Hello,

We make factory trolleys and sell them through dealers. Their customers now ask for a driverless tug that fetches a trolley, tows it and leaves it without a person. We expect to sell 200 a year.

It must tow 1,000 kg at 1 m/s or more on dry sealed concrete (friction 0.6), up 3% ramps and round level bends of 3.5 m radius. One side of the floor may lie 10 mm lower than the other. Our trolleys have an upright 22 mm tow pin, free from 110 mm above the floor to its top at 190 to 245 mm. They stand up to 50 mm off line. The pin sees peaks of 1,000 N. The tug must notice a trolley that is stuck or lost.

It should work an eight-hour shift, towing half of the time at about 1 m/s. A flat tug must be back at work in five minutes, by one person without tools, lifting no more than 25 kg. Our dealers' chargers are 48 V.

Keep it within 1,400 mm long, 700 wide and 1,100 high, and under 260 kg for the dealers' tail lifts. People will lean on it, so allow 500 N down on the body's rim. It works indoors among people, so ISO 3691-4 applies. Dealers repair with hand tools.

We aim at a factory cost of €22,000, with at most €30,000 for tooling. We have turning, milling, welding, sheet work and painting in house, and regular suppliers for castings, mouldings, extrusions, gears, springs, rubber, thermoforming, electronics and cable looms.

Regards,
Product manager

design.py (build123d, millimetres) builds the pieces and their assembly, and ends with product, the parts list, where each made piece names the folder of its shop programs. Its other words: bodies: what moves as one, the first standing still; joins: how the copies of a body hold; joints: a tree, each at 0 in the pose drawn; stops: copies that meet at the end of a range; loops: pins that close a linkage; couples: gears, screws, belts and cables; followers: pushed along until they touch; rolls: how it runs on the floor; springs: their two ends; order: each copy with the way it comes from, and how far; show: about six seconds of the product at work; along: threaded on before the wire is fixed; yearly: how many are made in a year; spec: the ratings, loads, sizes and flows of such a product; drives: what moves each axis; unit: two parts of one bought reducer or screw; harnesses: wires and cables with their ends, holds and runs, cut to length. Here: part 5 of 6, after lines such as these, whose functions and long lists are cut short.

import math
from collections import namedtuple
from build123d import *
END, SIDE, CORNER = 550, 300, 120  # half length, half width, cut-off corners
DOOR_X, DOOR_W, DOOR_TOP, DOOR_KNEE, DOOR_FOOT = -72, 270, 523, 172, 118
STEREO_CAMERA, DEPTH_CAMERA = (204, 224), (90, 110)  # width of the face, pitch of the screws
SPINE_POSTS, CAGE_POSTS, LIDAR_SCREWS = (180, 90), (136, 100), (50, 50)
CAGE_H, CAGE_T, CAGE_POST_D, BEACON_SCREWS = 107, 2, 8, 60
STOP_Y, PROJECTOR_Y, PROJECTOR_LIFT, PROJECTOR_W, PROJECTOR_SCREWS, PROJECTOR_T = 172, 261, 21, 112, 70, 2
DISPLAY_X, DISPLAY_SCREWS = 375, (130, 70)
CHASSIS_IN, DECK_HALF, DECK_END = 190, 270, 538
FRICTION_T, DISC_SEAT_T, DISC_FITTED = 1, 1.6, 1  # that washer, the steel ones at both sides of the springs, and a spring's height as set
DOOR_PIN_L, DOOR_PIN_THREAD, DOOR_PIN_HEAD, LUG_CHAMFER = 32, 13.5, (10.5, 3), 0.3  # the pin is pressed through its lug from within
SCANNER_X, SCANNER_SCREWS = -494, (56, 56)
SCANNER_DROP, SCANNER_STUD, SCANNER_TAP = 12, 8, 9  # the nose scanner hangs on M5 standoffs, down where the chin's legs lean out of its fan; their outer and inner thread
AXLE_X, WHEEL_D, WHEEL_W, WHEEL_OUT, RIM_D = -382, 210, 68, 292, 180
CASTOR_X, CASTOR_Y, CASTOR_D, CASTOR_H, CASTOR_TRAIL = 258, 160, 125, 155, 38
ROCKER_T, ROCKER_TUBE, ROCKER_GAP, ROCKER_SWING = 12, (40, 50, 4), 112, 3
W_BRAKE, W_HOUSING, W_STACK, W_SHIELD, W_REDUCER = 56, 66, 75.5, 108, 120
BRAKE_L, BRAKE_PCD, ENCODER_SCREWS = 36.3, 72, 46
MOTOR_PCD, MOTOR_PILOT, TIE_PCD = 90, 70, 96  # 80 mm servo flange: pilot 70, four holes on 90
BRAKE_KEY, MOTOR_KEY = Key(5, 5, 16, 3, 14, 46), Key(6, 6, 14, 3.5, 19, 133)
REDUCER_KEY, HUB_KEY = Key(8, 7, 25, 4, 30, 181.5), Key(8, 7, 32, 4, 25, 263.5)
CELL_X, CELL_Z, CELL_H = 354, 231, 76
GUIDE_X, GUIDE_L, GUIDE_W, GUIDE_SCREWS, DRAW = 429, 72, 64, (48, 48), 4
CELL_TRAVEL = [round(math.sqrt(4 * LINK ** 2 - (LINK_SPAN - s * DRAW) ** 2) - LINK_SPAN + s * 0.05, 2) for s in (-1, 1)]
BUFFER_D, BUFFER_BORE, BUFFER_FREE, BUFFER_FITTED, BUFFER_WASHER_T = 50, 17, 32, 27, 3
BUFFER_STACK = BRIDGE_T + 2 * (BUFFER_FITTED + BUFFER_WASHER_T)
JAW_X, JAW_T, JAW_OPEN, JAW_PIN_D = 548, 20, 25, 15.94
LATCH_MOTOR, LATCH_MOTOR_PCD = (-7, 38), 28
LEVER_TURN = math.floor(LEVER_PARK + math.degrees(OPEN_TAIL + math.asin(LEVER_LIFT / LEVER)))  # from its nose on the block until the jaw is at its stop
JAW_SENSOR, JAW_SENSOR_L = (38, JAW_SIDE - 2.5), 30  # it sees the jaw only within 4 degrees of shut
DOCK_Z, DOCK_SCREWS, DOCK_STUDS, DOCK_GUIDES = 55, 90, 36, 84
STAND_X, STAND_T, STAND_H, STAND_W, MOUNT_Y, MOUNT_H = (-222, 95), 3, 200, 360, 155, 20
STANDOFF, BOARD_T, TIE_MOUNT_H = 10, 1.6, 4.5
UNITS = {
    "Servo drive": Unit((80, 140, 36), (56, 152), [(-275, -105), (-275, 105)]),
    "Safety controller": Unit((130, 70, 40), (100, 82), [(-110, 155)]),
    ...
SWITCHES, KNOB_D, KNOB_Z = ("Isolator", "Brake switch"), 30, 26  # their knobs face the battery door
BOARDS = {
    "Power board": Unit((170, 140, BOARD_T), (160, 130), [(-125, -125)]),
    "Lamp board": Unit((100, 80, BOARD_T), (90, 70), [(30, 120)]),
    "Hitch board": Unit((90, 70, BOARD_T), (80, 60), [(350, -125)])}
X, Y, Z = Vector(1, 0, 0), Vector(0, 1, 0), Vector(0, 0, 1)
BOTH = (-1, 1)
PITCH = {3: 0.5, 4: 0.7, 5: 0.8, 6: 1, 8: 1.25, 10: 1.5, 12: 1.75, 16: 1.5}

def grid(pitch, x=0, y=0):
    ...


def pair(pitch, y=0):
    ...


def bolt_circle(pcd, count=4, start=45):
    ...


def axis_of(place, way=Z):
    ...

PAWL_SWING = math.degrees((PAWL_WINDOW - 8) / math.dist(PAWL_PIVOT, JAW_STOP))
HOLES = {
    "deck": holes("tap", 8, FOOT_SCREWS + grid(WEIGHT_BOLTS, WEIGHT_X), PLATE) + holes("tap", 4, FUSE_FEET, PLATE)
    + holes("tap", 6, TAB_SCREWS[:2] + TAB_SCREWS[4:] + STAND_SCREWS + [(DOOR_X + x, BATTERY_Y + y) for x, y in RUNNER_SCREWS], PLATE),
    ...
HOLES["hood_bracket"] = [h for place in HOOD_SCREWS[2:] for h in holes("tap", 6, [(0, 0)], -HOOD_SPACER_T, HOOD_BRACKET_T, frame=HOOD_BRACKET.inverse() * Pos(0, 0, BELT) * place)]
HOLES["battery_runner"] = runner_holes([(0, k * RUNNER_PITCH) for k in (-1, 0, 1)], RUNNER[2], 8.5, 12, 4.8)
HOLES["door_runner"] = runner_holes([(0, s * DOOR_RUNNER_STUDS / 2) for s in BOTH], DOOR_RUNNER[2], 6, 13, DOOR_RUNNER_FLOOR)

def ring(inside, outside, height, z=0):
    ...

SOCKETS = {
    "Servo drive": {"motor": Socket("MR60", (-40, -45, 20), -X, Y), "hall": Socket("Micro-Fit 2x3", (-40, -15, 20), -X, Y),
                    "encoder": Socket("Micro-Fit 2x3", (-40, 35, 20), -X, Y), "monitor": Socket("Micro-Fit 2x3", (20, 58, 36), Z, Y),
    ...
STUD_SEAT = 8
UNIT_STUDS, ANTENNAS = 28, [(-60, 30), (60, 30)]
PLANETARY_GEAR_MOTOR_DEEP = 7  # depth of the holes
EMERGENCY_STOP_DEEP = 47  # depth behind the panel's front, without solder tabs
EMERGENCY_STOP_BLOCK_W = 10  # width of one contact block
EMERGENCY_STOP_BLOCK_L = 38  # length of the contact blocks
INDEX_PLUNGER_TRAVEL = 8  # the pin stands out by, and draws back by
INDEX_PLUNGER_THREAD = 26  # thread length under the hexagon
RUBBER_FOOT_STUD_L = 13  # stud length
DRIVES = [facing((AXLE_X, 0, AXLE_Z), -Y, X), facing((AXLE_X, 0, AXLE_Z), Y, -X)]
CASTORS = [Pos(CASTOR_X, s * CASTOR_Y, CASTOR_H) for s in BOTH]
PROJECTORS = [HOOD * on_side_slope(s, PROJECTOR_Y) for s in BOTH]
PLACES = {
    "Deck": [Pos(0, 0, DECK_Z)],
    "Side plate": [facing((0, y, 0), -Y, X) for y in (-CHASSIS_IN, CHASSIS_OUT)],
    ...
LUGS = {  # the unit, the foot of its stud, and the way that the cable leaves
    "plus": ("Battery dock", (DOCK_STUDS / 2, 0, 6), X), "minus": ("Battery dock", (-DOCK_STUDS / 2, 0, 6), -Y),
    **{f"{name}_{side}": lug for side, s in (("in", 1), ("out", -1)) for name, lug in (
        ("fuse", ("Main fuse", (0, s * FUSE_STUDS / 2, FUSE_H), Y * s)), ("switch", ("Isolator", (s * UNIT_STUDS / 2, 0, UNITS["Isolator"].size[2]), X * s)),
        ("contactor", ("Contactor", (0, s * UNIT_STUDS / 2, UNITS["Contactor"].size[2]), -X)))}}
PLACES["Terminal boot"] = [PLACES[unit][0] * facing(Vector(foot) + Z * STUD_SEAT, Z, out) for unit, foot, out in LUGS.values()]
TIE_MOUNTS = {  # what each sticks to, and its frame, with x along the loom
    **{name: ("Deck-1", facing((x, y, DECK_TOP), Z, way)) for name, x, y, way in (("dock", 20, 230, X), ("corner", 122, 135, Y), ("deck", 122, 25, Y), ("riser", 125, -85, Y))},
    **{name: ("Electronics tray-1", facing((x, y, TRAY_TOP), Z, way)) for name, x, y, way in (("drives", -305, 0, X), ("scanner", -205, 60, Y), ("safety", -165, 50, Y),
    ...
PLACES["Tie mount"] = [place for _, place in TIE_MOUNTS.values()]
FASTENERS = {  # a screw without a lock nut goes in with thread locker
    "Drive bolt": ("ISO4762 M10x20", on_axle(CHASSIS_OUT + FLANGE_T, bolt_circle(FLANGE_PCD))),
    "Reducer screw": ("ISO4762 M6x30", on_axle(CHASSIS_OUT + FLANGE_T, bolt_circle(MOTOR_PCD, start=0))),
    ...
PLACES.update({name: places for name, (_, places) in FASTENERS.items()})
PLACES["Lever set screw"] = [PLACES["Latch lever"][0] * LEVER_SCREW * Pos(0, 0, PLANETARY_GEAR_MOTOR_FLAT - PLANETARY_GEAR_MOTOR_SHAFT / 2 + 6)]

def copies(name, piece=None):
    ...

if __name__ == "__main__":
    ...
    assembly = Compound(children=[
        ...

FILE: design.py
        *copies("Pocket screw"),  # Pocket screw
        *copies("Lever set screw", ring(0, 5, 6, -6)),  # Lever set screw
    ])


# ================================================================ Product
def named(name, *numbers):
    """Names of those copies of a piece, or of all."""
    return [f"{name}-{n}" for n in numbers or range(1, len(PLACES[name]) + 1)]


def every(*names):
    return [copy for name in names for copy in named(name)]


def of_side(n, *names):
    """The copies of the left (1) or right (2) side."""
    return [copy for name in names for copy in named(name)[(n - 1) * len(PLACES[name]) // 2:n * len(PLACES[name]) // 2]]


def place_of(copy):
    name, _, number = copy.rpartition("-")
    return PLACES[name][int(number) - 1]


def xyz(v):
    return [round(c, 4) for c in v]


def thread(d, z0, z1, places=((0, 0),), male=False, pitch=None):
    return [{"male": male, "d": d, "pitch": pitch or PITCH[d], "from": [x, y, z0], "to": [x, y, z1]} for x, y in places]


def made(material, finish, *names):
    pieces = {}
    for name in names:
        folder = name.lower().replace(" ", "_")
        tapped = [{"male": False, "d": h.d, "pitch": PITCH[h.d], "from": xyz(h.at), "to": xyz(h.at + h.along * h.depth)} for h in HOLES.get(folder, []) if h.kind == "tap"]
        pieces[name] = {"folder": folder, "material": material, "finish": finish, "threads": tapped + STUD_ENDS.get(folder, [])}
    return pieces


def bought(what, material, finish, grams, threads=(), **more):
    return {"bought": what, "material": material, "finish": finish, "grams": grams, "threads": list(threads), **more}


STUD_ENDS = {"cell_shaft": thread(12, 43.5, 21.5, male=True), "release_handle": thread(10, -15, -3, male=True),
             "door_pin": thread(8, -DOOR_PIN_L, DOOR_PIN_THREAD - DOOR_PIN_L, male=True)}
YELLOW, BLACK, GREY = "#d8ae14 paint", "black paint", "#5b5a62 paint"
MOTOR = "frameless brushless motor 85 x 23, 48 V 750 W, 2.4 N m at 3000 rpm, 18 A winding, Hall sensors"
REDUCER = "two-stage planetary reducer 25:1, 106 x 70, 110 N m, keyed hollow input 19 and output 30"
BRAKE = "spring-applied brake, size 06 with the 2 N m spring set, 24 V 20 W, bore 14, tapped for an encoder"
ENCODER = "hollow-shaft sine-cosine safety encoder, 1024 lines, SIL 2, 5 V, bore 8"
WHEEL = "drive wheel 210 x 68, grey rubber bonded to a steel rim, 4 holes on 100, 300 kg"
CASTOR = "swivel castor, top plate 100 x 85, 125 x 37 polyurethane, 200 kg"
GEAR_MOTOR = "planetary gear motor 36 mm, 24 V, 60 rpm, 3 N m"
LIDAR = "3D lidar, 32 beams, 85 x 74, power over Ethernet 15 W"
BEACON = "LED beacon, amber, with sounder base, 24 V 5 W"
STOP = "emergency stop button 22 mm, 30 mm head, twist release, 2 NC"
BUTTON = "panel push button 19 mm, momentary, flush, 5 A"
PROJECTOR = "LED line projector, red, 24 V 8 W"
SPOT_LAMP = "twin LED spot lamp, blue, 24 V 10 W"
SCREEN = "touch display 7 inch, USB-C, 5 V 3 W"
ISOLATOR = "battery isolator switch 60 V 100 A, with detent"
BRAKE_SWITCH = "key switch 24 V 5 A, two positions with detent, 1 NO and 1 NC"
INDEX_PLUNGER = "index plunger M16x1.5, pin 8, travel 8, with rest position"
SLAM_LATCH = "flush spring-loaded slam latch 104 x 48"
DOOR_BUFFER = "rubber foot with stud 15 x 15, M4 x 13, 9 kg"

PIECES = {
    **made("mild steel S235", BLACK, "Deck", "Side plate", "Front bulkhead", "Rear bulkhead", "Tail plate", "Axle beam", "Castor guard", "Door lug", "Door stop", "Traction weight", "Nose weight",
           "Scanner shelf", "Rocker plate", "Rocker tube", "Rocker sleeve", "Side rail", "End rail", "Corner rail", "Cross rail", "Post", "Mast", "Post foot", "Hanger", "Mast plate", "Hood bracket",
           "Buffer block", "Battery tray", "Battery bridge", "Battery stop", "Plunger boss", "Tray stand", "Left hitch support", "Right hitch support"),
    **made("structural steel S355", BLACK, "Lower funnel plate", "Upper funnel plate"),
    **made("steel DC01", YELLOW, "Front cover", "Rear cover", "Left cover", "Right cover", "Battery door", "Door rim", "Cover tab"), **made("mild steel S235", YELLOW, "Hinge plate"),
    **made("steel DC01", BLACK, "Front fascia", "Rear fascia", "Spine", "Cage roof", "Projector bracket", "Latch cover"),
    **made("steel DC01", GREY, "Wheel cap"),
    **made("steel C45", "zinc steel", "Rear shield", "Hub", "Rocker pin", "Door pin", "Rod guide", "Cell bridge", "Cell shaft", "Long link", "Short link", "Latch lever"),
    **made("steel C45", "blackened steel", "Bearing housing", "Hitch block", "Jaw", "Pawl", "Funnel spacer", "Release handle"),
    **made("steel C45", "steel", "Wheel shaft", "Rotor shaft", "Inner spacer", "Outer spacer"), **made("steel C45", "chrome", "Hitch rod"),
    **made("alloy steel 42CrMo4", "blackened steel", "Jaw pin"), **made("alloy steel 42CrMo4", "zinc steel", "End washer"),
    **made("aluminium 6061-T6", "anodised aluminium", "Front shield", "Motor housing", "Lidar pedestal"),
    **made("aluminium 6061-T6", BLACK, "Spine post", "Cage post"),
    **made("aluminium 5052-H32", "aluminium", "Electronics tray", "Lacing bar", "Terminal guard"), **made("galvanised steel DX51D", "zinc steel", "Cable bridge"),
    **made("phosphor bronze", "bronze", "Jaw bush"), **made("spring steel", "steel", "Jaw spring", "Pawl spring"), **made("acetal (POM)", "white plastic", "Battery runner", "Door runner"),
    **made("ABS", "#dcbc18 plastic", "Hood"), **made("ABS", "black plastic", "Cover pocket"), **made("FR4", "green", *BOARDS),
    **{name: {"bought": standard} for name, (standard, _) in FASTENERS.items()},
    "Lever set screw": {"bought": "ISO4026 M5x6"}, "Weight washer": bought("large washer 8.4 x 24 x 2, ISO 7093", "steel", "zinc steel", 6.2),
    "Hood washer": bought("large washer 6.4 x 18 x 1.6, ISO 7093", "steel", "blackened steel", 2.8), "Hood spacer": bought("spacer sleeve 6.4 x 16 x 4", "steel", "zinc steel", 5.3),
    "Wave washer": bought("wave spring washer 31.6 x 26.4 x 0.4, 50 N", "spring steel", "steel", 0.7, flexible=True),
    "Wheel bearing outer": bought("ball bearing 6206-2RS, 30 x 62 x 16", "bearing steel", "steel", 135),
    "Wheel bearing inner": bought("ball bearing 6206-2RS, 30 x 62 x 16", "bearing steel", "steel", 65),
    "Front motor bearing outer": {"bought": "BEARING 6004"}, "Front motor bearing inner": {"bought": "BEARING 6004"},
    "Rear motor bearing outer": {"bought": "BEARING 6002"}, "Rear motor bearing inner": {"bought": "BEARING 6002"},
    **{name: bought(f"parallel key DIN6885 A {k.w} x {k.h} x {k.length}, steel C45", "steel C45", "steel", round(k.w * k.h * k.length * 0.0073, 1))
       for name, k in (("Brake key", BRAKE_KEY), ("Motor key", MOTOR_KEY), ("Reducer key", REDUCER_KEY), ("Hub key", HUB_KEY))},
    "Housing circlip": bought("bore circlip DIN 472 62 x 2, groove 65 x 2.15", "spring steel", "blackened steel", 12, flexible=True),
    "Rocker circlip": bought("shaft circlip DIN 471 20 x 1.2, groove 19 x 1.3", "spring steel", "blackened steel", 1.3, flexible=True),

    "Rocker shim": bought("shim ring 20 x 28 x 1.5, steel, DIN 988", "steel strip, cold rolled", "steel", 3.5),
    "Hub seal": bought("rotary shaft seal 40 x 62 x 7, type AS, nbr", "rubber", "black rubber", 27),
    "Stator": bought(MOTOR, "laminated steel and copper", "copper", 470), "Rotor": bought(MOTOR, "steel ring with magnets", "nickel", 190),
    "Reducer case": bought(REDUCER, "steel", "blackened steel", 2300, thread(5, W_REDUCER, W_REDUCER + 12, bolt_circle(MOTOR_PCD, start=0))
                           + thread(6, CHASSIS_IN, CHASSIS_IN - 13, bolt_circle(MOTOR_PCD, start=0))),
    "Reducer input": bought(REDUCER, "steel", "steel", 160), "Reducer output": bought(REDUCER, "steel", "steel", 820),
    "Brake": bought(BRAKE, "steel", "zinc steel", 820, thread(3, W_BRAKE - BRAKE_L, W_BRAKE - BRAKE_L + 8, pair(ENCODER_SCREWS))),
    "Brake disc": bought(BRAKE, "steel hub with linings", "black", 80),
    "Encoder": bought(ENCODER, "PBT", "black plastic", 20), "Encoder disc": bought(ENCODER, "aluminium", "aluminium", 5),
    "Wheel rim": bought(WHEEL, "steel", GREY, 2200), "Tyre": bought(WHEEL, "rubber", "#4a4950 rubber", 800),
    "Castor plate": bought(CASTOR, "zinc steel", "zinc steel", 304), "Castor fork": bought(CASTOR, "zinc steel", "zinc steel", 430),
    "Castor wheel": bought(CASTOR, "polyurethane on nylon", "black plastic", 358),
    "Rocker bush": bought("flanged plain bush 20 x 23 x 21.5, flange 30, plastic", "filled pa6", "dark grey plastic", 3.8),
    "Linear bush": bought("linear plain bearing 30 x 45 x 64, PTFE lined, 39 kN static", "aluminium", "anodised aluminium", 145),
    "Rod wiper": bought("rod wiper seal 30 x 45 x 4, nbr", "rubber", "black rubber", 6),
    "Needle bearing": bought("drawn cup needle bearing HK1010, 10 x 14 x 10", "bearing steel", "steel", 4.1),
    **{name: bought(f"hardened and ground dowel pin 10 h6 x {length}, 60 HRC, ISO 8734", "bearing steel 100Cr6", "steel", round(0.61 * length))
       for name, length in (("Eye dowel", 50), ("Middle dowel", 70), ("Pivot dowel", 80))},
    **{name: bought(f"hardened dowel pin 8 m6 x {length}, steel, ISO 8734", "bearing steel 100Cr6", "steel", round(0.39 * length, 1))
       for name, length in (("Lever dowel", 20), ("Catch pin", 30), ("Pawl dowel", 45))},
    "Pawl shim": bought("shim ring 8 x 14 x 0.5, steel, DIN 988", "steel strip, cold rolled", "steel", 0.4),
    "Pawl sleeve": bought("spacer sleeve 8.2 x 14 x 25", "steel", "zinc steel", 20),
    "Load cell": bought("S-type load cell 5 kN, M12, 350 ohm", "alloy steel", "nickel", 600, thread(12, CELL_H / 2, 22) + thread(12, -CELL_H / 2, -22)),
    "Draw buffer": bought(f"rubber spring {BUFFER_D} x {BUFFER_BORE} x {BUFFER_FREE}, 70 Shore A, 430 N/mm, ISO 10069", "rubber", "black rubber", 72, flexible=True),
    "Buffer washer": bought("large washer 17 x 50 x 3, ISO 7093", "steel", "zinc steel", 41),
    "Cell screw": bought(f"shoulder screw 16 x {BUFFER_STACK}, M12, ISO 7379, 12.9", "alloy steel", "blackened steel", 176, thread(12, -BUFFER_STACK, -BUFFER_STACK - 18, male=True)),
    "Latch gearbox": bought(GEAR_MOTOR, "steel and zinc", "steel", 181.7, thread(3, 0, -PLANETARY_GEAR_MOTOR_DEEP, bolt_circle(LATCH_MOTOR_PCD))),
    "Latch motor": bought(GEAR_MOTOR, "zinc steel", "zinc steel", 215), "Latch motor shaft": bought(GEAR_MOTOR, "steel C45", "steel", 11),
    "Jaw sensor": bought("inductive proximity sensor M8x1, flush, 24 V PNP, 1.5 mm", "stainless steel 304", "stainless steel", 12, thread(8, 0, JAW_SENSOR_L - 5, male=True, pitch=1)),
    "Pin sensor": bought("inductive proximity sensor, flat, 24 V PNP, 8 mm", "PBT", "black plastic", 25),
    "Battery": bought("lithium battery pack 48 V 70 Ah with management board, CAN", "cells in a steel case", "dark grey paint", 21000),
    "Battery dock": bought("blind-mating battery connector 60 V 80 A, floating 2 mm, guide pins, signal contacts, M6 studs", "PA6-GF30", "grey plastic", 260, thread(5, 0, -12, pair(DOCK_SCREWS))),
    "Battery buffer": bought("conical rubber buffer 25 x 15, 165 N/mm, one stud M6 x 18", "rubber on a steel plate", "black rubber", 16.4, thread(6, 0, -18, male=True)),
    "Plunger body": bought(INDEX_PLUNGER, "steel", "zinc steel", 35, thread(16, -1, -INDEX_PLUNGER_THREAD, male=True)), "Plunger pin": bought(INDEX_PLUNGER, "steel", "red plastic", 35),
    "Main fuse": bought("bolt-down fuse 58 V 60 A in its holder", "PA6-GF30", "black plastic", 70),
    "Terminal boot": bought("insulating boot for an M6 stud and a 10 mm2 lug", "rubber", "black rubber", 5, flexible=True),
    "Isolator": bought(ISOLATOR, "PA6-GF30", "black plastic", 190), "Isolator knob": bought(ISOLATOR, "PA6", "red plastic", 12),
    "Brake switch": bought(BRAKE_SWITCH, "PA6-GF30", "grey plastic", 70), "Brake switch knob": bought(BRAKE_SWITCH, "PA6", "black plastic", 12),
    "Standby battery": bought("LiFePO4 standby battery 24 V 1.5 Ah with charger, protection board, thermistor and 4 A fuse", "cells in an ABS case", "dark grey plastic", 450),
    "Brake chopper": bought("shunt regulator 56 V with braking resistor, 800 W for 20 s", "aluminium", "anodised aluminium", 380),
    "Contactor": bought("sealed DC contactor 100 A, coil 24 V 4 W with suppressor", "PA6-GF30", "black plastic", 200),
    "Servo drive": bought("servo drive 48 V, 20 A, 40 A peak, CAN, safe torque off, encoder looped through", "aluminium", "#27457a paint", 520),
    "Safety controller": bought("safety controller 24 V 4 W, two channels, speed and direction monitor for two axes, CAN", "PC", "#e0a800 plastic", 350),
    "Computer": bought("fanless computer 12 V 40 W with CAN and Wi-Fi", "aluminium", "dark grey paint", 1500, thread(6.35, 58, 66, ANTENNAS, True, 0.7)),
    "Antenna": bought("Wi-Fi rod antenna, RP-SMA", "TPE on brass", "black plastic", 12, thread(6.35, 0, 9, pitch=0.7)),
    "Network switch": bought("Ethernet switch with power over Ethernet, 24 V 3 W", "aluminium", "grey paint", 260),
    "Inertial sensor": bought("inertial sensor, CAN, 12 V 0.5 W", "aluminium", "orange paint", 50),
    "Safety scanner": bought("safety laser scanner 24 V 4 W, 270 degrees, two outputs", "aluminium", "black plastic", 700, thread(5, 0, -10, grid(SCANNER_SCREWS))),
    "Nose standoff": bought(f"hexagon standoff M5 x {SCANNER_DROP}, 10 across flats, male-female, steel", "steel", "zinc steel", 8,
                            thread(5, 0, -SCANNER_STUD, male=True) + thread(5, SCANNER_DROP, SCANNER_DROP - SCANNER_TAP)),
    "Rubber mount": bought("rubber buffer mount 25 x 20 M6, two studs 18 mm", "steel plates on a rubber body", "black", 31, thread(6, 0, -18, male=True) + thread(6, MOUNT_H, MOUNT_H + 18, male=True)),
    "Standoff": bought("hexagon standoff M3 x 10, male-female, brass", "brass", "brass", 2.1, thread(3, 0, -6, male=True) + thread(3, STANDOFF, STANDOFF - 6)),
    "Tray bushing": bought("snap-in cable bushing (grommet) for a 30 mm hole, 4 mm panel", "PA6", "black plastic", 2, flexible=True),
    "Spine grommet": bought("rubber grommet for a 25 mm hole, 25 x 19, 2 mm panel", "rubber", "black rubber", 3, flexible=True),
    "Slot edging": bought("edge grommet strip for 8 mm plate, EPDM, 435 long", "rubber", "black rubber", 15, flexible=True),
    "Tube plug": bought("ribbed plug for tube 50 x 40 x 4", "HDPE", "black plastic", 9), "Runner sleeve": bought("spacer sleeve 6.2 x 8 x 5", "steel", "zinc steel", 0.8),
    "Tie mount": bought("self-adhesive cable tie mount 19 x 19", "PA6", "white plastic", 1),
    "Weld stud": bought("weld stud M4 x 10, ISO 13918 PT, steel 4.8, copper plated", "mild steel S235", "copper", 0.9, thread(4, 2, 10, male=True)),
    "Stud nut": bought("flange nut M4, DIN 6923", "steel", "zinc steel", 1.3, thread(4, 0, 4.5)),
    "Projector nut": bought("flange nut M5, DIN 6923", "steel", "zinc steel", 1.8, thread(5, 0, 5)),
    "Marker lamp": bought("LED marker lamp, green, 24 V 1 W", "PC", "#6cf5b0 plastic", 18, thread(12, 0, -12, male=True)),
    "Spot lamp": bought(SPOT_LAMP, "aluminium", "#1d2a3c paint", 260, thread(12, 0, -12, male=True)), "Spot lens": bought(SPOT_LAMP, "PC", "#a8ccff plastic", 6),
    "Line projector": bought(PROJECTOR, "aluminium", BLACK, 220, [{"male": False, "d": 5, "pitch": PITCH[5], "from": [s * PROJECTOR_W / 2, 0, 0], "to": [s * (PROJECTOR_W / 2 - 10), 0, 0]} for s in BOTH]),
    "Projector lens": bought(PROJECTOR, "PC", "#ff4a22 plastic", 10),
    "Stereo camera": bought("stereo camera, USB-C, 5 V 2 W", "aluminium", GREY, 210, thread(4, 0, -9, pair(STEREO_CAMERA[1]))),
    "Depth camera": bought("depth camera, USB-C, 5 V 2 W", "aluminium", GREY, 90, thread(4, 0, -9, pair(DEPTH_CAMERA[1]))),
    "Door latch": bought(SLAM_LATCH, "PA6", "black plastic", 70), "Door bolt": bought(SLAM_LATCH, "PA6", "black plastic", 25),
    "Friction washer": bought(f"plastic washer M8, 8.4 x 16 x {FRICTION_T}, thin, nylon", "pa66", "white nylon", 0.17),
    "Disc spring": bought("disc spring DIN 2093 A, 16 x 8.2 x 0.9, 1010 N", "spring steel 51CrV4", "phosphated, dark grey", 1.05),
    "Door buffer": bought(DOOR_BUFFER, "rubber", "black rubber", 2.4),
    "Door buffer stud": bought(DOOR_BUFFER, "zinc steel", "zinc steel", 2.6, thread(4, 0, RUBBER_FOOT_STUD_L, male=True)),
    "Lidar base": bought(LIDAR, "aluminium", "aluminium", 220, thread(4, 0, 8, grid(LIDAR_SCREWS))),
    "Lidar window": bought(LIDAR, "PC", "black plastic", 160), "Lidar cap": bought(LIDAR, "aluminium", "aluminium", 90),
    "Beacon base": bought(BEACON, "PC", "white plastic", 150, thread(4, 0, 10, [(0, s * BEACON_SCREWS / 2) for s in BOTH])), "Beacon lens": bought(BEACON, "PC", "#e8742c plastic", 40),
    "Stop button body": bought(STOP, "pa6", "black plastic", 14, thread(22, -13, -0.5, male=True, pitch=1.5)), "Stop button head": bought(STOP, "pa6", "red plastic", 9),
    "Stop button nut": bought(STOP, "pa6", "grey plastic", 4, thread(22, -8, -2, pitch=1.5)), "Stop button contacts": bought(STOP, "pa6", "grey plastic", 28),
    "Push button": bought(BUTTON, "stainless steel 304", "stainless steel", 22, thread(19, 0, -16, male=True, pitch=1)),
    "Push button cap": bought(BUTTON, "stainless steel 304", "stainless steel", 3.6), "Push button nut": bought(BUTTON, "brass", "nickel", 4.2, thread(19, -2, -5, pitch=1)),
    "Display": bought(SCREEN, "aluminium", BLACK, 260, thread(4, 0, 7, grid(DISPLAY_SCREWS))), "Display glass": bought(SCREEN, "glass", "#1c2230 plastic", 30),
}
for name in ("Spine bolt", "Hood screw", "Cage screw", "Bracket screw", "Tilt screw", "Camera screw", "Pocket screw", "Latch cover screw", "Funnel bolt"):
    PIECES[name]["finish"] = "blackened steel"

SIDES = {1: "left", 2: "right"}
BODIES = {
    "frame": ["Deck-1"],
    **{f"{side} wheel": of_side(n, "Wheel shaft", "Hub", "Wheel rim", "Tyre", "Wheel cap", "End washer", "Hub screw", "Wheel bolt", "Hub key", "Reducer key",
                                "Wheel cap screw", "Reducer output", "Wheel bearing inner", "Inner spacer") for n, side in SIDES.items()},
    **{f"{side} rotor": of_side(n, "Rotor shaft", "Rotor", "Motor key", "Brake key", "Reducer input", "Brake disc", "Encoder disc",
                                "Front motor bearing inner", "Rear motor bearing inner") for n, side in SIDES.items()},
    "rocker": every("Rocker plate", "Rocker tube", "Rocker sleeve", "Rocker bush", "Tube plug", "Castor plate", "Castor screw"),
    **{f"{side} swivel": named("Castor fork", n) for n, side in SIDES.items()},
    **{f"{side} castor": named("Castor wheel", n) for n, side in SIDES.items()},
    "hitch": every("Hitch rod", "Hitch block", "Block dowel", "Lower funnel plate", "Upper funnel plate", "Funnel spacer", "Funnel bolt", "Funnel nut", "Jaw pin", "Jaw stop",
                   "Jaw spring", "Latch gearbox", "Latch motor", "Latch motor screw", "Lever dowel", "Pin sensor", "Pin sensor screw", "Jaw sensor", "Jaw sensor nut",
                   "Pawl dowel", "Pawl shim", "Pawl sleeve", "Pawl spring", "Latch cover", "Latch cover screw") + ["Eye dowel-1"],
    "long links": every("Long link", "Middle dowel") + named("Needle bearing", 1, 2, 3, 4),
    **{f"{side} short link": named("Short link", n) + named("Needle bearing", n + 4, n + 6) for n, side in SIDES.items()},
    "cell": every("Cell shaft", "Cell lock nut", "Load cell", "Cell screw", "Buffer washer") + ["Eye dowel-2"],
    "jaw": every("Jaw", "Jaw bush", "Catch pin", "Release handle"), "pawl": ["Pawl-1"],
    "latch": every("Latch motor shaft", "Latch lever", "Lever set screw"),
    "door": every("Battery door", "Door rim", "Hinge plate", "Door latch", "Door runner") + named("Weld stud")[10:] + named("Stud nut")[10:],
    "door bolt": ["Door bolt-1"], "plunger": ["Plunger pin-1"], "battery": ["Battery-1"], "isolator": ["Isolator knob-1"], "brake switch": ["Brake switch knob-1"],
    **{f"{side} stop": named("Stop button head", n) for n, side in SIDES.items()},
    **{f"{job} button": named("Push button cap", n) for n, job in enumerate(("start", "reset", "pause"), 1)},
}


def joint(name, kind, on, copy, way=Z, **more):
    """A joint along an axis of a copy, through that copy's origin."""
    return {"name": name, "type": kind, "on": on, "moves": name, "at": xyz(place_of(copy).position), "axis": xyz(axis_of(place_of(copy), way)), **more}


JOINTS = [
    *(j for n, side in SIDES.items() for j in (
        joint(f"{side} wheel", "hinge", "frame", f"Hub-{n}", Z if n == 1 else -Z),
        joint(f"{side} rotor", "hinge", "frame", f"Rotor-{n}", Z if n == 1 else -Z))),
    joint("rocker", "hinge", "frame", "Rocker sleeve-1", range=[-ROCKER_SWING, ROCKER_SWING], holds_by="load"),
    *(j for n, side in SIDES.items() for j in (
        joint(f"{side} swivel", "hinge", "rocker", f"Castor fork-{n}"),
        joint(f"{side} castor", "hinge", f"{side} swivel", f"Castor wheel-{n}", Y, at=xyz((CASTORS[n - 1] * Pos(CASTOR_TRAIL, 0, CASTOR_D / 2 - CASTOR_H)).position)),
        joint(f"{side} stop", "slide", "frame", f"Stop button head-{n}", -Z, range=[0, 5], holds_by=[f"Stop button head-{n}", f"Stop button body-{n}"]))),
    joint("hitch", "slide", "frame", "Linear bush-1", range=[-DRAW, DRAW], holds_by="load"),
    # The links' loop limits them to 5 degrees
    joint("long links", "hinge", "hitch", "Eye dowel-1"),
    *(joint(f"{side} short link", "hinge", "frame", f"Short link-{n}") for n, side in SIDES.items()),
    joint("cell", "slide", "frame", "Load cell-1", range=CELL_TRAVEL),
    joint("latch", "hinge", "hitch", "Latch motor-1", range=[0, LEVER_TURN]),
    joint("jaw", "hinge", "hitch", "Jaw-1", -Z, range=[0, JAW_OPEN]),
    joint("pawl", "hinge", "hitch", "Pawl sleeve-1", range=[0, round(PAWL_SWING, 1)]),
    joint("door", "hinge", "frame", "Door pin-2", -Z, range=[0, 90], after={"door bolt": 10}, holds_by=["Door bolt-1", "Left cover-1"]),
    joint("door bolt", "slide", "door", "Door bolt-1", -Y, range=[0, 10], holds_by=["Door bolt-1", "Door latch-1"]),
    joint("plunger", "slide", "frame", "Plunger pin-1", range=[0, INDEX_PLUNGER_TRAVEL], holds_by=["Plunger pin-1", "Plunger body-1"]),
    joint("battery", "slide", "frame", "Battery-1", -Y, range=[0, 450], comes_out=True, after={"door bolt": 10, "door": 90, "plunger": INDEX_PLUNGER_TRAVEL}),
    *(joint(name.lower(), "hinge", "frame", f"{name} knob-1", range=[0, 90], holds_by=[f"{name} knob-1", f"{name}-1"]) for name in SWITCHES),
    *(joint(f"{job} button", "slide", "frame", f"Push button cap-{n}", -Z, range=[0, 2.5], holds_by=[f"Push button cap-{n}", f"Push button-{n}"])
      for n, job in enumerate(("start", "reset", "pause"), 1)),
]

TAB_COVERS = [cover for cover in every("Front cover", "Rear cover", "Left cover", "Right cover") for _ in BOTH]
HANGER_RAILS = [rail for rail in every("End rail", "Side rail") for _ in BOTH]
WELDS = [  # MIG fillets; the cover tabs are spot welded and the studs are discharge welded
    *((side, part) for side in named("Side plate") for part in every("Deck", "Front bulkhead", "Rear bulkhead", "Axle beam")),
    *zip(named("Side plate"), named("Tail plate")), *zip(named("Side plate"), named("Castor guard")), *zip(named("Door lug"), named("Door stop")),
    *(seam for name in ("Side plate", "Castor guard") for seam in zip(named(name), named("Scanner shelf"))),
    *(("Deck-1", part) for part in every("Door lug", "Axle beam", "Front bulkhead", "Battery stop")),
    ("Rocker plate-1", "Rocker tube-1"), ("Rocker tube-1", "Rocker sleeve-1"), ("Battery tray-1", "Battery bridge-1"), ("Battery bridge-1", "Plunger boss-1"),
    *zip(named("Corner rail"), named("End rail", 1, 1, 2, 2)), *zip(named("Corner rail"), named("Side rail", 1, 2, 1, 2)),
    *((side, cross) for side in named("Side rail") for cross in named("Cross rail")), *zip(named("Post"), named("Side rail", 1, 2, 1, 2)),
    *zip(named("Post"), named("Post foot")), *zip(named("Mast"), named("Cross rail")), *((mast, "Mast plate-1") for mast in named("Mast")),
    *zip(named("Hanger"), HANGER_RAILS), *zip(named("Hood bracket"), named("End rail")), *zip(named("Cover tab"), TAB_COVERS),
    *(("Battery door-1", part) for part in every("Door rim", "Hinge plate")),
    *zip(["Front cover-1"] * 6 + ["Rear cover-1"] * 4 + ["Battery door-1"] * 6, named("Weld stud")), *(("Side rail-1", stop) for stop in named("Buffer block"))]
PRESS_FITS = [
    *zip(named("Wheel bearing inner"), named("Wheel shaft", 1, 1, 2, 2)), *zip(named("Hub seal"), named("Bearing housing")),
    *(fit for name in ("Front motor bearing inner", "Rear motor bearing inner") for fit in zip(named(name), named("Rotor shaft"))),
    *((bush, "Rocker sleeve-1") for bush in named("Rocker bush")), *zip(named("Door pin"), named("Door lug")), *((cap, "Rocker tube-1") for cap in named("Tube plug")),
    ("Rod wiper-1", "Rod guide-1"), ("Eye dowel-1", "Hitch rod-1"), ("Eye dowel-2", "Cell shaft-1"), ("Block dowel-1", "Hitch block-1"),
    *(("Middle dowel-1", link) for link in named("Long link")), *(("Pivot dowel-1", support) for support in every("Left hitch support", "Right hitch support")),
    *zip(named("Needle bearing"), every("Long link", "Long link", "Short link", "Short link")),
    ("Jaw bush-1", "Jaw-1"), ("Jaw stop-1", "Lower funnel plate-1"), ("Lever dowel-1", "Lower funnel plate-1"),
    *zip(named("Terminal boot"), (f"{unit}-1" for unit, _, _ in LUGS.values())),
    ("Catch pin-1", "Jaw-1"), ("Pawl dowel-1", "Lower funnel plate-1"), *((dowel, "Lidar pedestal-1") for dowel in named("Lidar dowel"))]
CLIPS = [*zip(named("Housing circlip"), named("Bearing housing")), ("Rocker circlip-1", "Rocker pin-1"), *((bushing, "Electronics tray-1") for bushing in named("Tray bushing"))]
BONDS = [*zip(named("Hub screw"), named("Wheel shaft")),  # thread locker, which a key can undo
         *zip(named("Stator"), named("Motor housing")), *zip(named("Rotor"), named("Rotor shaft")), *zip(named("Encoder disc"), named("Rotor shaft")),
         ("Linear bush-1", "Rod guide-1"),  # these four kinds with retaining compound
         *zip(named("Hood spacer"), named("Hood bracket", 1, 1, 2, 2)),  # so that they stay while the roof is lowered
         *zip(named("Tie mount"), (host for host, _ in TIE_MOUNTS.values()))]


def put(what, way=None, travel=100):
    step = {"put": [what] if isinstance(what, str) else what}
    return step if way is None else {**step, "from": xyz(way), "travel": travel}


def fit(what, travel=40, way=Z):
    """Steps for copies that each come along their own axis."""
    ways = {}
    for copy in what:
        ways.setdefault(tuple(xyz(axis_of(place_of(copy), way))), []).append(copy)
    return [put(batch, direction, travel) for direction, batch in ways.items()]


def group(name, way, travel, *order):
    return [{"group": name, "steps": list(order)}, put("@" + name, way, travel)]


def drive_order(n):
    out, side = axis_of(DRIVES[n - 1]), SIDES[n]
    own = lambda *names: of_side(n, *names)
    inner_bearing, outer_bearing = map(list, zip(own("Wheel bearing outer"), own("Wheel bearing inner")))
    return [
        *group(f"{side} drive", out, 300,
               put(own("Bearing housing")), put(inner_bearing, out), put(own("Outer spacer", "Inner spacer"), out), put(outer_bearing, out),
               put(own("Housing circlip"), out), put(own("Hub seal"), out), put(own("Wheel shaft"), -out, 130), *fit(own("Hub key"), 12), *fit(own("Reducer key"), 12),
               put(own("Reducer case", "Reducer input", "Reducer output"), -out), *fit(own("Reducer screw")),
               put(own("Front shield"), -out), *fit(own("Shield screw")),
               *group(f"{side} rotor set", -out, 100, put(own("Rotor shaft")), put(own("Rotor"), -out),
                      put(own("Front motor bearing outer", "Front motor bearing inner"), out), put(own("Rear motor bearing outer", "Rear motor bearing inner"), -out),
                      *fit(own("Motor key", "Brake key"))),
               *group(f"{side} stator set", -out, 120, put(own("Motor housing")), put(own("Stator"), -out)),
               put(own("Wave washer"), -out), put(own("Rear shield"), -out), *fit(own("Tie screw"), 80), put(own("Brake", "Brake disc"), -out), *fit(own("Brake screw"), 60),
               put(own("Encoder", "Encoder disc"), -out), *fit(own("Encoder screw"))),
        *fit(own("Drive bolt")), put(own("Hub"), out), put(own("End washer"), out), *fit(own("Hub screw")),
        put(own("Wheel rim", "Tyre"), out), *fit(own("Wheel bolt")), put(own("Wheel cap"), out), *fit(own("Wheel cap screw"))]


def stick_mounts(*hosts):
    return fit([copy for copy, (host, _) in zip(named("Tie mount"), TIE_MOUNTS.values()) if host in every(*hosts)])


def lamp_order(*numbers):
    return [*fit(named("Marker lamp", *numbers)), *fit(named("Lamp nut", *numbers), 20)]


ORDER = [
    put("Deck-1"), put("Axle beam-1", -Z), put("Front bulkhead-1", X), put("Side plate-1", -Z, 250), put("Rear bulkhead-1", Y), put("Side plate-2", -Z, 250),
    put(every("Tail plate", "Door lug", "Battery stop"), Z), *fit(named("Castor guard"), 100, -Z), put(named("Scanner shelf"), Z), *fit(named("Door stop"), 20),
    *drive_order(1), *drive_order(2),
    *group("rocker set", -Z, 250, put("Rocker plate-1"), put("Rocker tube-1", Z), put("Rocker sleeve-1", X, 120), *fit(every("Rocker bush", "Tube plug")),
           *(put(of_side(n, "Castor plate", "Castor fork", "Castor wheel"), -Z) for n in SIDES), *fit(named("Castor screw"))),
    put(named("Rocker shim", 1, 2), Z), put("Rocker pin-1", X, 200), *({"put": [shim], "path": [[-9, 0, 0], [0, 0, 120]]} for shim in named("Rocker shim", 3, 4)),
    {"put": ["Rocker circlip-1"], "path": [[-8, 0, 0], [0, 0, 120]]}, {"put": ["Pin keeper screw-1"], "path": [[20, 0, 0], [0, 0, 120]]},
    *group("hitch set", Z, 300,
           put("Rod guide-1"), put("Linear bush-1", X), put("Rod wiper-1", X), put("Hitch rod-1", -X, 140), put("Eye dowel-1", -Y),
           *group("left long link", -Y, 100, put("Long link-1"), put(named("Needle bearing", 1, 3) + ["Middle dowel-1"], -Y)),
           *group("cell set", Y, 100, put("Cell shaft-1"), put("Eye dowel-2", Y), put("Cell lock nut-1", Z), put("Load cell-1", Z)),
           *group("right long link", Y, 100, put("Long link-2"), put(named("Needle bearing", 2, 4), Y)),
           *group("left short link", -Y, 100, put("Short link-1"), put(named("Needle bearing", 5, 7), -Y)),
           *group("right short link", Y, 100, put("Short link-2"), put(named("Needle bearing", 6, 8), Y)),
           *(put(copy, Z) for copy in ("Buffer washer-1", "Draw buffer-1", "Cell bridge-1", "Draw buffer-2", "Buffer washer-2")), *fit(named("Cell screw"), 110),
           *group("left support", -Y, 100, put("Left hitch support-1"), put("Pivot dowel-1", Y)), put("Right hitch support-1", Y), *fit(named("Support screw")),
           put("Hitch block-1", X), put("Block dowel-1", Z), put("Jaw spring-1", X),
           *group("jaw set", X, 100, put("Jaw-1"), put(every("Jaw bush", "Catch pin"), -Z)), put("Pawl spring-1", Y), {"put": ["Pawl-1"], "path": [[2.5, 4, 0], [30, 40, 0]]},
           *group("lower funnel", -Z, 100, put("Lower funnel plate-1"), put(every("Jaw stop", "Lever dowel", "Pawl dowel", "Jaw pin", "Funnel spacer"), Z), put("Pawl shim-1", Z)),
           put("Pawl sleeve-1", Z),
           *group("upper funnel", Z, 200, put("Upper funnel plate-1"), put(every("Latch gearbox", "Latch motor", "Latch motor shaft"), Z), *fit(named("Latch motor screw")),
                  put("Latch lever-1", -Z), *fit(named("Lever set screw"), 20), put("Pin sensor-1", Z), *fit(named("Pin sensor screw")),
                  put("Jaw sensor-1", Z), *fit(named("Jaw sensor nut"))),
           *fit(named("Funnel bolt"), 70), *fit(named("Funnel nut")), put("Latch cover-1", Z, 150), *fit(named("Latch cover screw"))),
    *({"put": named("Hitch bolt", *pair_of), "path": [[25, 0, 0], [0, 0, s * 250]]} for pair_of, s in zip(((1, 3), (2, 4)), BOTH)),
    *group("nose scanner", -Z, 100, put("Safety scanner-1"), *fit(named("Nose standoff"))), put(named("Safety scanner", 2, 3), -Z), *fit(every("Scanner screw", "Shelf screw")),
    put("Slot edging-1", Z), put(named("Nose weight"), Z), *fit(named("Nose bolt")),
    put("Traction weight-1", Z), put("Traction weight-2", Z), put("Cable bridge-1", Z), *fit(named("Weight washer")), *fit(named("Weight bolt"), 70),
    *stick_mounts("Deck", "Side plate", "Cable bridge", "Cell bridge"),
    *group("battery bay", Z, 200, put("Battery tray-1"), put("Battery bridge-1", Z), put("Plunger boss-1", Z), put("Battery dock-1", -Y, 60), *fit(named("Dock screw")),
           put(every("Plunger body", "Plunger pin"), Z)),
    put(named("Battery runner"), -Y, 450), *fit(named("Runner sleeve")), *fit(named("Runner screw")), *fit(named("Battery buffer")),
    put("Main fuse-1", Z), *fit(named("Fuse screw")),
    put(named("Tray stand"), Z, 250), *fit(named("Stand screw")), *fit(named("Rubber mount")), *fit(named("Mount nut"), 20),
    *group("electronics", Z, 200, put("Electronics tray-1"), *fit(named("Tray bushing")), *stick_mounts("Electronics tray"), *(put(every(name, f"{name} knob"), Z) for name in SWITCHES),
           put(every("Lacing bar", *(name for name in UNITS if name not in SWITCHES)), Z), *fit(every("Unit screw", "Standoff", "Antenna")),
           put(every(*BOARDS), Z), *fit(named("Board screw"))),
    *fit(named("Tray nut")), *fit(named("Terminal boot"), 25), put("Terminal guard-1", Z), *fit(named("Guard screw")),
    *group("upper frame", Z, 450, put("Side rail-1"), put(named("Cross rail"), Y), put("Side rail-2", Y), put(named("Corner rail"), Z), put(named("End rail"), Z),
           put(named("Post"), -Z), put(named("Post foot"), -Z), put(named("Mast"), Z), put("Mast plate-1", Z), put(every("Hanger", "Buffer block"), -Z), put(named("Hood bracket"), Z),
           *stick_mounts("Side rail", "Corner rail"), put(every("Door buffer", "Door buffer stud"), -Y), *fit(named("Hood spacer"))),
    *({"put": [bolt], "path": [[0, 0, 30], [0, math.copysign(100, place_of(bolt).position.Y), 0]]} for bolt in named("Frame bolt")),
    *group("roof", Z, 300, put("Hood-1"), *stick_mounts("Hood"),
           *fit(every("Stop button body", "Stop button head")), *fit(named("Stop button nut"), 20, -Z), *fit(named("Stop button contacts"), way=-Z),
           *fit(named("Projector bracket")), *fit(named("Bracket screw")), *fit(named("Projector nut"), 20),
           *(put(of_side(n, "Line projector", "Projector lens"), axis_of(PROJECTORS[n - 1])) for n in SIDES), *fit(named("Tilt screw")), *fit(named("Spine post")),
           *group("sensor head", Z, 300, put("Spine-1"), *fit(named("Spine grommet")), put("Lidar pedestal-1", Z), *fit(named("Lidar dowel")),
                  put(every("Lidar base", "Lidar window", "Lidar cap"), Z), *fit(named("Lidar screw")), put(named("Cage post"), Z),
                  *group("beacon", Z, 100, put("Cage roof-1"), put(every("Beacon base", "Beacon lens"), Z), *fit(named("Beacon screw"))), *fit(named("Cage screw"))),
           *fit(every("Push button", "Push button cap")), *fit(named("Push button nut"), 45, -Z), *fit(every("Display", "Display glass")), *fit(named("Display screw"))),
    *fit(named("Spine bolt"), 80), *fit(named("Hood washer")), *fit(named("Hood screw")),
    {**put("Battery-1", -Y, 480), "aside": {"Plunger pin-1": [0, 0, INDEX_PLUNGER_TRAVEL]}},
    *group("door set", -Y, 100, put("Battery door-1"), put(every("Door rim", "Hinge plate"), Y), *fit(named("Weld stud")[10:]),
           {"put": every("Door latch", "Door bolt"), "turn": {"at": [DOOR_X, 5 - SIDE, DOOR_TOP - 2], "axis": xyz(X), "angle": 12}, "path": [[0, 4, -20], [0, 60, 0]]},  # bolt first, through the rim
           put(named("Door runner"), Y), *fit(named("Stud nut")[10:])),
    put(named("Friction washer"), -Z, 90), *({"put": [pin], "path": [[-s * (DOOR_PIN_L + 2), 0, 0], [0, 0, -90]]} for pin, s in zip(named("Door pin"), BOTH)),
    *fit(named("Hinge washer", 1, 2), 20), *fit(named("Disc spring", 1, 2), 20), *fit(named("Disc spring", 3, 4), 20, -Z), *fit(named("Hinge washer", 3, 4), 20), *fit(named("Hinge nut"), 20),
    *group("front set", -X, 260, put("Front cover-1"), *fit(named("Cover tab", 1, 2) + named("Weld stud")[:6]), *fit(named("Front fascia"), 20), *fit(named("Stud nut")[:6]),
           *lamp_order(1, 2), put(every("Spot lamp", "Spot lens"), -X), *fit(named("Lamp nut", 9)), put("Stereo camera-1", X), *fit(named("Camera screw", 1, 2))),
    *group("rear set", X, 320, put("Rear cover-1"), *fit(named("Cover tab", 3, 4) + named("Weld stud")[6:10]), *fit(named("Rear fascia"), 20), *fit(named("Stud nut")[6:10]),
           *lamp_order(3, 4), put("Depth camera-1", -X), *fit(named("Camera screw", 3, 4))),
    *group("left set", -Y, 150, put("Left cover-1"), *fit(named("Cover tab", 5, 6)), *lamp_order(5, 6)),
    *group("right set", Y, 150, put("Right cover-1"), *fit(named("Cover tab", 7, 8)), *lamp_order(7, 8)),
    *fit(named("Tab screw"), 20), *fit(named("Cover pocket")), *fit(named("Pocket screw")), *fit(named("Release handle")),
]

# ================================================================ Wiring
# 48 V, 38 A at most: battery, dock, 60 A fuse, isolator, power board; through the contactor (precharged by 100 ohm behind a 0.2 A fuse) and a 30 A fuse to each servo drive.
# Each power stud has a boot, and the terminal guard leaves only the two switches in the door's opening.
# The brake chopper, on a 20 A fuse of its own, holds the bus under 56 V when the pack takes no charge; above 58 V the converters are cut off. The pack tells its charge, heat and limits over CAN.
# 3,020 of the pack's 3,360 Wh are used: 8.5 h at 204 W for the low rails and 300 W for towing the full trolley half of the time.
# +24V_SAFE, 5 A, power board: safety controller, three scanners, contactor coil, the drives' logic, and both brakes through two relays in series (LIFT1, LIFT2).
# +24V, 5 A, power board: lamp board, hitch board, the standby battery's charger (0.5 A PTC), and the network switch, which feeds the lidar over Ethernet.
# +12V, 5 A, power board: inertial sensor and computer, which feeds both cameras and the display over USB.
# Wheel motor (18 A, 33 A peak), Hall sensors and encoder: the servo drive of that side, by their own leads. Brakes: power board, by the brake loom.
# Latch motor (run against its stops at 0.94 A, under its rated 1 A), pin sensor and jaw sensor (behind a 0.2 A PTC), and load cell: hitch board, by the hitch loom.
# The tug backs onto the pin with the latch run open, and then parks the lever: the jaw shuts and the pawl drops in. Coupled means that both sensors are on and the pawl is seated, for which a sensor is still missing.
# Lamps: lamp board, by the front and rear looms; beacon: by its cable.
# Each drive loops its safety encoder through to the safety controller, which chooses the scanners' fields by speed and direction.
# The nose scanner faces ahead and each flank scanner outward, so that their three fields close round the tug; each has an input of its own.
# The controller allows 0.3 m/s in reverse and in a turn on the spot, where the flank scanners guard the funnel's way and the tail's swing, and the sounder is on.
# Stop buttons (roof loom) and scanners reach the safety controller on two channels. The stop is of category 1: HALT ramps both drives down within the tyres' grip; at rest,
# or as soon as a wheel lags the ramp, the controller takes the torque off (STO1, STO2) and drops the contactor and both brake relays. It reads BRAKE back, and so finds a welded contact.
# To push a dead tug, the key switch behind the battery door puts the standby battery on +24V_SAFE, for half an hour, and breaks the contactor's coil.
# The brakes then lift, through both relays as ever, only while the start button is held, both stop buttons are out and the wheels stay under 0.5 m/s.
PINS = {  # nets of each port, from pin 1
    "drive": ["+24V_SAFE", "CANH", "STO1", "STO2", "GND", "CANL", "GND", "HALT"],
    "safety": ["+24V_SAFE", "CANH", "STO1", "ENABLE", "PRECHARGE", "LIFT1", "PUSH", "GND", "CANL", "STO2", "HALT", "BRAKE", "LIFT2", None],
    "brake": ["BRAKE", "GND"], "release": ["RESERVE", "ENABLE", "RELEASE", "COIL"], "standby": ["TRICKLE", "RESERVE", "GND", "GND"], "pack": ["CANH", "CANL"],
    "encoder": ["+5V", "GND", "SIN_P", "SIN_N", "COS_P", "COS_N"], "scanner": ["+24V_SAFE", "GND", "OSSD1", "OSSD2", "FIELD1", "FIELD2"],
    "node": ["+24V", "CANH", "GND", "CANL"], "inertial": ["+12V", "CANH", "GND", "CANL"],
    "computer": ["+12V", "+12V", "CANH", "GND", "GND", "CANL"], "switch": ["+24V", "GND"], "coil": ["COIL", "GND"],
    "front lamps": ["+24V"] * 5 + ["LEFT", "LEFT", "RIGHT", "RIGHT", "SPOT"],
    "rear lamps": ["+24V"] * 6 + ["LEFT", "LEFT", "RIGHT", "RIGHT", "LINES", "LINES"],
    "beacon": ["+24V", None, None, "BEACON", "SOUNDER", None],
    "latch": ["LATCH_A", "+24V_SENSE", "PIN", "GND", "LATCH_B", "+24V_SENSE", "JAW", "GND"], "cell": ["+3V3", "CELL_N", "CELL_P", "GND", "GND"],
}
STOP_PINS = ["TEST1", "TEST2", "TEST1", "TEST2", "KEYS", "KEYS", "KEYS", "LEFT1", "LEFT2", "RIGHT1", "RIGHT2", "START", "RESET", "PAUSE"]
COLOURS = {"GND": "black", "+24V": "red", "+24V_SAFE": "red", "+12V": "orange", "CANH": "yellow", "CANL": "green", "STO1": "violet", "STO2": "grey"}
CORES = ["brown", "white", "green", "yellow", "grey", "pink", "black", "blue"]
ENCODER_CABLE = "6x0.14 screened cable, twisted pairs"
HEAVY, TERMINAL = "10 mm2 silicone", {"amps": 76, "mm2": 16}
TRAY_IN, FRAME_ON = named("Tray nut")[-1], named("Frame bolt")[-1]


def end(copy, by, at, out, row=X, **more):
    """A wire end in the frame of its piece."""
    place = place_of(copy)
    return {"on": copy, "by": by, "at": xyz((place * Pos(at)).position), "out": xyz(axis_of(place, out)), "row": xyz(axis_of(place, row)), **more}


def plug(copy, port, **more):
    return end(copy, *SOCKETS[copy.rpartition("-")[0]][port], **more)


def header(board, reference, **more):
    return {"board": f"{board} board-1", "ref": reference, "out": xyz(Z), **more}


def lugs(*units):
    return {name: end(f"{unit}-1", "ring M6", Vector(foot) + Z * STUD_SEAT, out, Z) for name, (unit, foot, out) in LUGS.items() if unit in units}


def fork(at, along, **more):
    return {"at": xyz(at), "along": xyz(Vector(along).normalized()), **more}


def tie(copy, at, along, **more):
    """A cable tie, so far from the origin of what it goes round."""
    return fork(place_of(copy).position + Vector(at), along, tie=copy, **more)


def mounts(radius, *names):
    """The holds on those tie mounts."""
    places = {name: TIE_MOUNTS[name][1] * Pos(0, 0, TIE_MOUNT_H + radius) for name in names}
    return {name: fork(place.position, axis_of(place, X), tie=f"Tie mount-{list(TIE_MOUNTS).index(name) + 1}") for name, place in places.items()}


def pin_to_pin(port, a, b, amps, outlet=None):
    """A port's wires, from an outlet of its own kind or of the one named. BRAKE is only read, but lies behind its rail's 5 A fuse and is as thick as the rails."""
    return [[net, f"{a}.{PINS[outlet].index(net) + 1 if outlet else pin}", f"{b}.{pin}",
             f"AWG{20 if net[0] in '+G' or net == 'BRAKE' else 24} {COLOURS.get(net, 'blue')}", amps if net[0] in "+G" else 0.1]
            for pin, net in enumerate(PINS[port], 1) if net]


def lamp_wires(port, *lamps):
    """Each lamp has one column of the header."""
    return [[PINS[port][pin - 1], f"board.{pin}", f"{lamp}.{pole}", f"AWG20 {colour}", round(watts / 24, 2)]
            for n, (lamp, watts) in enumerate(lamps, 1) for pin, pole, colour in ((n, 1, "red"), (n + len(lamps), 2, "blue"))]


def cable(kind, d, a, b, *nets, amps=0.1):
    cores = {"cores": [[net, str(pin), str(pin), CORES[pin - 1], amps] for pin, net in enumerate(nets, 1) if net]} if nets else {"amps": amps}
    return {"kind": kind, "d": d, "from": a, "to": b, **cores}


def covered(cover, *via):
    return {"via": list(via), "cover": cover}


def link(name, after, a, b, *via, holds=(), cover=None, wires=(), cables=()):
    """One run between two ends."""
    run = ["a", *via, "b"]
    return {"name": name, "after": after, "ends": {"a": a, "b": b}, "holds": dict(holds), "runs": [covered(cover, *run) if cover else run], "wires": list(wires), "cables": list(cables)}

def drive_supply(n, reference, *via):
    return link(f"{SIDES[n].title()} drive supply", TRAY_IN, header("Power", reference, keyed="by length"), plug(f"Servo drive-{n}", "supply"), *via, cover="twisted",
                wires=[["GND", "a.1", "b.1", "AWG12 silicone black", 17], [f"{SIDES[n].upper()}_48V", "a.2", "b.2", "AWG12 silicone red", 17]])


def motor_leads(n, *lengths):
    """Phases, Hall sensors and encoder, each with its free lengths below and above the cable bridge."""
    s, notch, face = BOTH[n - 1], W_HOUSING + 5, W_BRAKE - BRAKE_L
    phases = [[phase, f"a.{pin}", f"b.{pin}", f"AWG14 silicone {colour}", 18] for pin, (phase, colour) in enumerate(zip("UVW", ("yellow", "green", "blue")), 1)]
    leads = [("motor", end(f"Stator-{n}", "lead", (-3.5 * s, 52, notch), Y, pitch=3.7), (8, 124, 4), {"cover": "braid", "wires": phases}),
             ("hall", end(f"Stator-{n}", "lead", (6.5 * s, 52, notch), Y), (-2, 112, 2.8), {"cables": [cable("5x0.14 screened cable", 4.2, "a", "b", "+5V", "GND", "H1", "H2", "H3")]}),
             ("encoder", end(f"Encoder-{n}", "lead", (0, 19, face - 6), Y), (6, 60, 2.3), {"cables": [cable(ENCODER_CABLE, 4.4, "a", "b", *PINS["encoder"])]})]
    return [link(f"{SIDES[n].title()} {port} lead", TRAY_IN, unit, plug(f"Servo drive-{n}", port, fitted_in_place=True, keyed="by label"),
                 below, [AXLE_X - 10, s * (y - 52), 292], "tie", above, [AXLE_X - 25, s * (y + 42), 355],
                 holds={"tie": tie("Cable bridge-1", (x, s * y, z), Y)}, **content) for (port, unit, (x, y, z), content), (below, above) in zip(leads, lengths)]


def stop_terminals(n, side):
    return end(f"Stop button contacts-{n}", "ferrule", (0, side * EMERGENCY_STOP_BLOCK_L / 2, 8 - EMERGENCY_STOP_DEEP), Y * side, pitch=EMERGENCY_STOP_BLOCK_W)


LOWERED = {"after": "@roof"}
HARNESSES = [
    {"name": "Battery loom", "after": TRAY_IN,
     "ends": {**lugs("Battery dock", "Main fuse", "Isolator"), "board": header("Power", "J1", **TERMINAL), "pack": plug("Battery dock-1", "data"), "data": header("Power", "J17")},
     "holds": {**mounts(5.5, "dock"), **mounts(7, "corner", "deck", "riser"),
               "left": tie("Tray stand-2", (10, -162, 110), Z), "top": fork((110, -172, 466), -X), "last": fork((-35, -155, 488), -X)},
     "runs": [covered("red sleeve", "plus", 71, "fuse_in"), ["pack", 135, "dock"], ["minus", 195, [-70, 225, 280], "dock"], covered("braid", "dock", 180, [95, 222, 208], "corner"),
              ["fuse_out", 105, "corner"], covered("braid", "corner", 115, "deck", 115, "riser", 155, "left", 210, [135, -175, 375], [140, -175, 430], "top"),
              ["top", 53, "switch_in"], ["top", 170, [40, -145, 476], "last"], ["switch_out", 59, "last"], ["last", 56, "board"], ["top", 190, [30, -132, 462], "data"]],
     "wires": [["PACK", "plus.1", "fuse_in.1", f"{HEAVY} red", 38], ["FUSED", "fuse_out.1", "switch_in.1", f"{HEAVY} red", 38],
               ["VBAT", "switch_out.1", "board.1", f"{HEAVY} red", 38], ["GND", "minus.1", "board.2", f"{HEAVY} black", 38]],
     "cables": [cable("2x0.14 screened cable", 3.8, "pack", "data", *PINS["pack"])]},
    {"name": "Contactor leads", "after": TRAY_IN,
     "ends": {"board": header("Power", "J2", **TERMINAL), **lugs("Contactor")},
     "holds": {"fork": fork((-5, -100, 490), (3, 1, -1))},
     "runs": [covered("braid", "board", 165, [-66, -170, 500], [-45, -130, 515], "fork"), ["fork", 62, "contactor_in"], ["fork", 58, "contactor_out"]],
     "wires": [["VBAT", "board.2", "contactor_in.1", f"{HEAVY} red", 34], ["VBUS", "board.1", "contactor_out.1", f"{HEAVY} orange", 34]]},
    drive_supply(1, "J3", 115, [-224, -155, 490]), drive_supply(2, "J4", 290, [-210, -100, 505], [-240, 30, 500]),
    *motor_leads(1, (200, 200), (205, 210), (230, 210)), *motor_leads(2, (200, 250), (205, 225), (230, 210)),
    link("Chopper leads", TRAY_IN, header("Power", "J18", keyed="by length"), plug("Brake chopper-1", "supply", keyed="by label"), 300, [-180, -110, 505], [-110, 20, 510], cover="twisted",
         wires=[["GND", "a.1", "b.1", "AWG12 silicone black", 14], ["CHOPPER_48V", "a.2", "b.2", "AWG12 silicone red", 14]]),
    {"name": "Brake loom", "after": TRAY_IN,
     "ends": {**{f"brake{n}": end(f"Brake-{n}", "lead", (0, 43.5, W_BRAKE - BRAKE_L + 15), Y) for n in SIDES},
              **{f"board{n}": header("Power", f"J{13 + n}", fitted_in_place=True, keyed="by label") for n in SIDES}},
     "holds": {**{f"tie{n}": tie("Cable bridge-1", (-8, s * 80, 2.3), Y) for n, s in zip(SIDES, BOTH)}, **mounts(2.5, "brakes", "relays")},
     "runs": [*(run for n, s, last in zip(SIDES, BOTH, (75, 60)) for run in (
                  covered("braid", f"brake{n}", 240, [AXLE_X - 10, s * 28, 292], f"tie{n}", 290, [AXLE_X - 25, s * 95, 345], [-345, s * 14, 425], "brakes"),
                  covered("twisted", "relays", last, f"board{n}"))),
              covered("braid", "brakes", 60, "relays")],
     "wires": [[net, f"brake{n}.{pin}", f"board{n}.{pin}", f"AWG20 {colour}", 0.85] for n in SIDES for pin, (net, colour) in enumerate(zip(PINS["brake"], ("red", "black")), 1)]},
    link("Brake switch leads", TRAY_IN, header("Power", "J16"), plug("Brake switch-1", "contacts"), 70, cover="twisted",
         wires=[[net, f"a.{pin}", f"b.{pin}", f"AWG20 {COLOURS.get(net, 'blue')}", amps] for pin, (net, amps) in enumerate(zip(PINS["release"], (2.7, 0.2, 2.7, 0.2)), 1)]),
    link("Standby leads", TRAY_IN, header("Power", "J19"), plug("Standby battery-1", "supply"), 255, [30, -55, 505], cover="twisted",
         wires=[[net, f"a.{pin}", f"b.{pin}", f"AWG20 {COLOURS.get(net, 'blue')}", amps] for pin, (net, amps) in enumerate(zip(PINS["standby"], (0.3, 2.7, 1.4, 1.4)), 1)]),
    link("Coil leads", TRAY_IN, header("Power", "J13"), plug("Contactor-1", "coil"), 150, [-25, -60, 460], [40, -40, 442],
         cover="twisted", wires=pin_to_pin("coil", "a", "b", 0.2)),
    link("Left drive control", TRAY_IN, header("Power", "J5", keyed="by length"), plug("Servo drive-1", "control"), 105, [-222, -71, 478],
         cover="braid", wires=pin_to_pin("drive", "a", "b", 0.2)),
    {"name": "Safety loom", "after": TRAY_IN,
     "ends": {"j6": header("Power", "J6", keyed="by length"), "j7": header("Power", "J7"), "drive": plug("Servo drive-2", "control"), "controller": plug("Safety controller-1", "system")},
     "holds": mounts(4.5, "safety"),
     "runs": [covered("twisted", *run) for run in (("j6", 155, [-168, -5, 468], "safety"), ("j7", 160, [-150, -5, 468], "safety"), ("safety", 170, [-215, 115, 480], "drive"), ("safety", 95, "controller"))],
     "wires": pin_to_pin("drive", "j6", "drive", 0.2) + pin_to_pin("safety", "j7", "controller", 0.8)},
    {"name": "Tray loom", "after": TRAY_IN,
     "ends": {**{f"j{n}": header("Power", f"J{n}", keyed="by colour") for n in range(8, 13)}, "lamps": header("Lamp", "J1"), "hitch": header("Hitch", "J1"),
              "switch": plug("Network switch-1", "supply"), "computer": plug("Computer-1", "system"), "inertial": plug("Inertial sensor-1", "system")},
     "holds": {f"t{n}": tie("Lacing bar-1", (x, 0, radius), X) for n, (x, radius) in enumerate(((-110, 5), (-10, 4.5), (70, 4), (180, 3)), 1)},
     "runs": [*(covered("twisted", *run) for run in (("j8", 145, "t1"), ("j9", 135, "t1"), ("j10", 125, "t1"), ("j11", 110, "t1"), ("j12", 100, "t1"),
                                                     ("t1", 140, "lamps"), ("t2", 130, "computer"), ("t3", 125, "inertial"), ("t4", 140, "hitch"), ("t4", 165, [320, 90, 425], "switch"))),
              covered("braid", "t1", 105, "t2", 85, "t3", 115, "t4")],
     "wires": [*pin_to_pin("node", "j8", "lamps", 1.7), *pin_to_pin("node", "j9", "hitch", 1), *pin_to_pin("switch", "j10", "switch", 0.8),
               *pin_to_pin("computer", "j11", "computer", 2), *pin_to_pin("inertial", "j12", "inertial", 0.1, outlet="computer")]},
    link("Patch cable", TRAY_IN, plug("Computer-1", "network"), plug("Network switch-1", "computer"), 205, [325, 28, 462], cables=[cable("Cat6", 5.5, "a", "b")]),
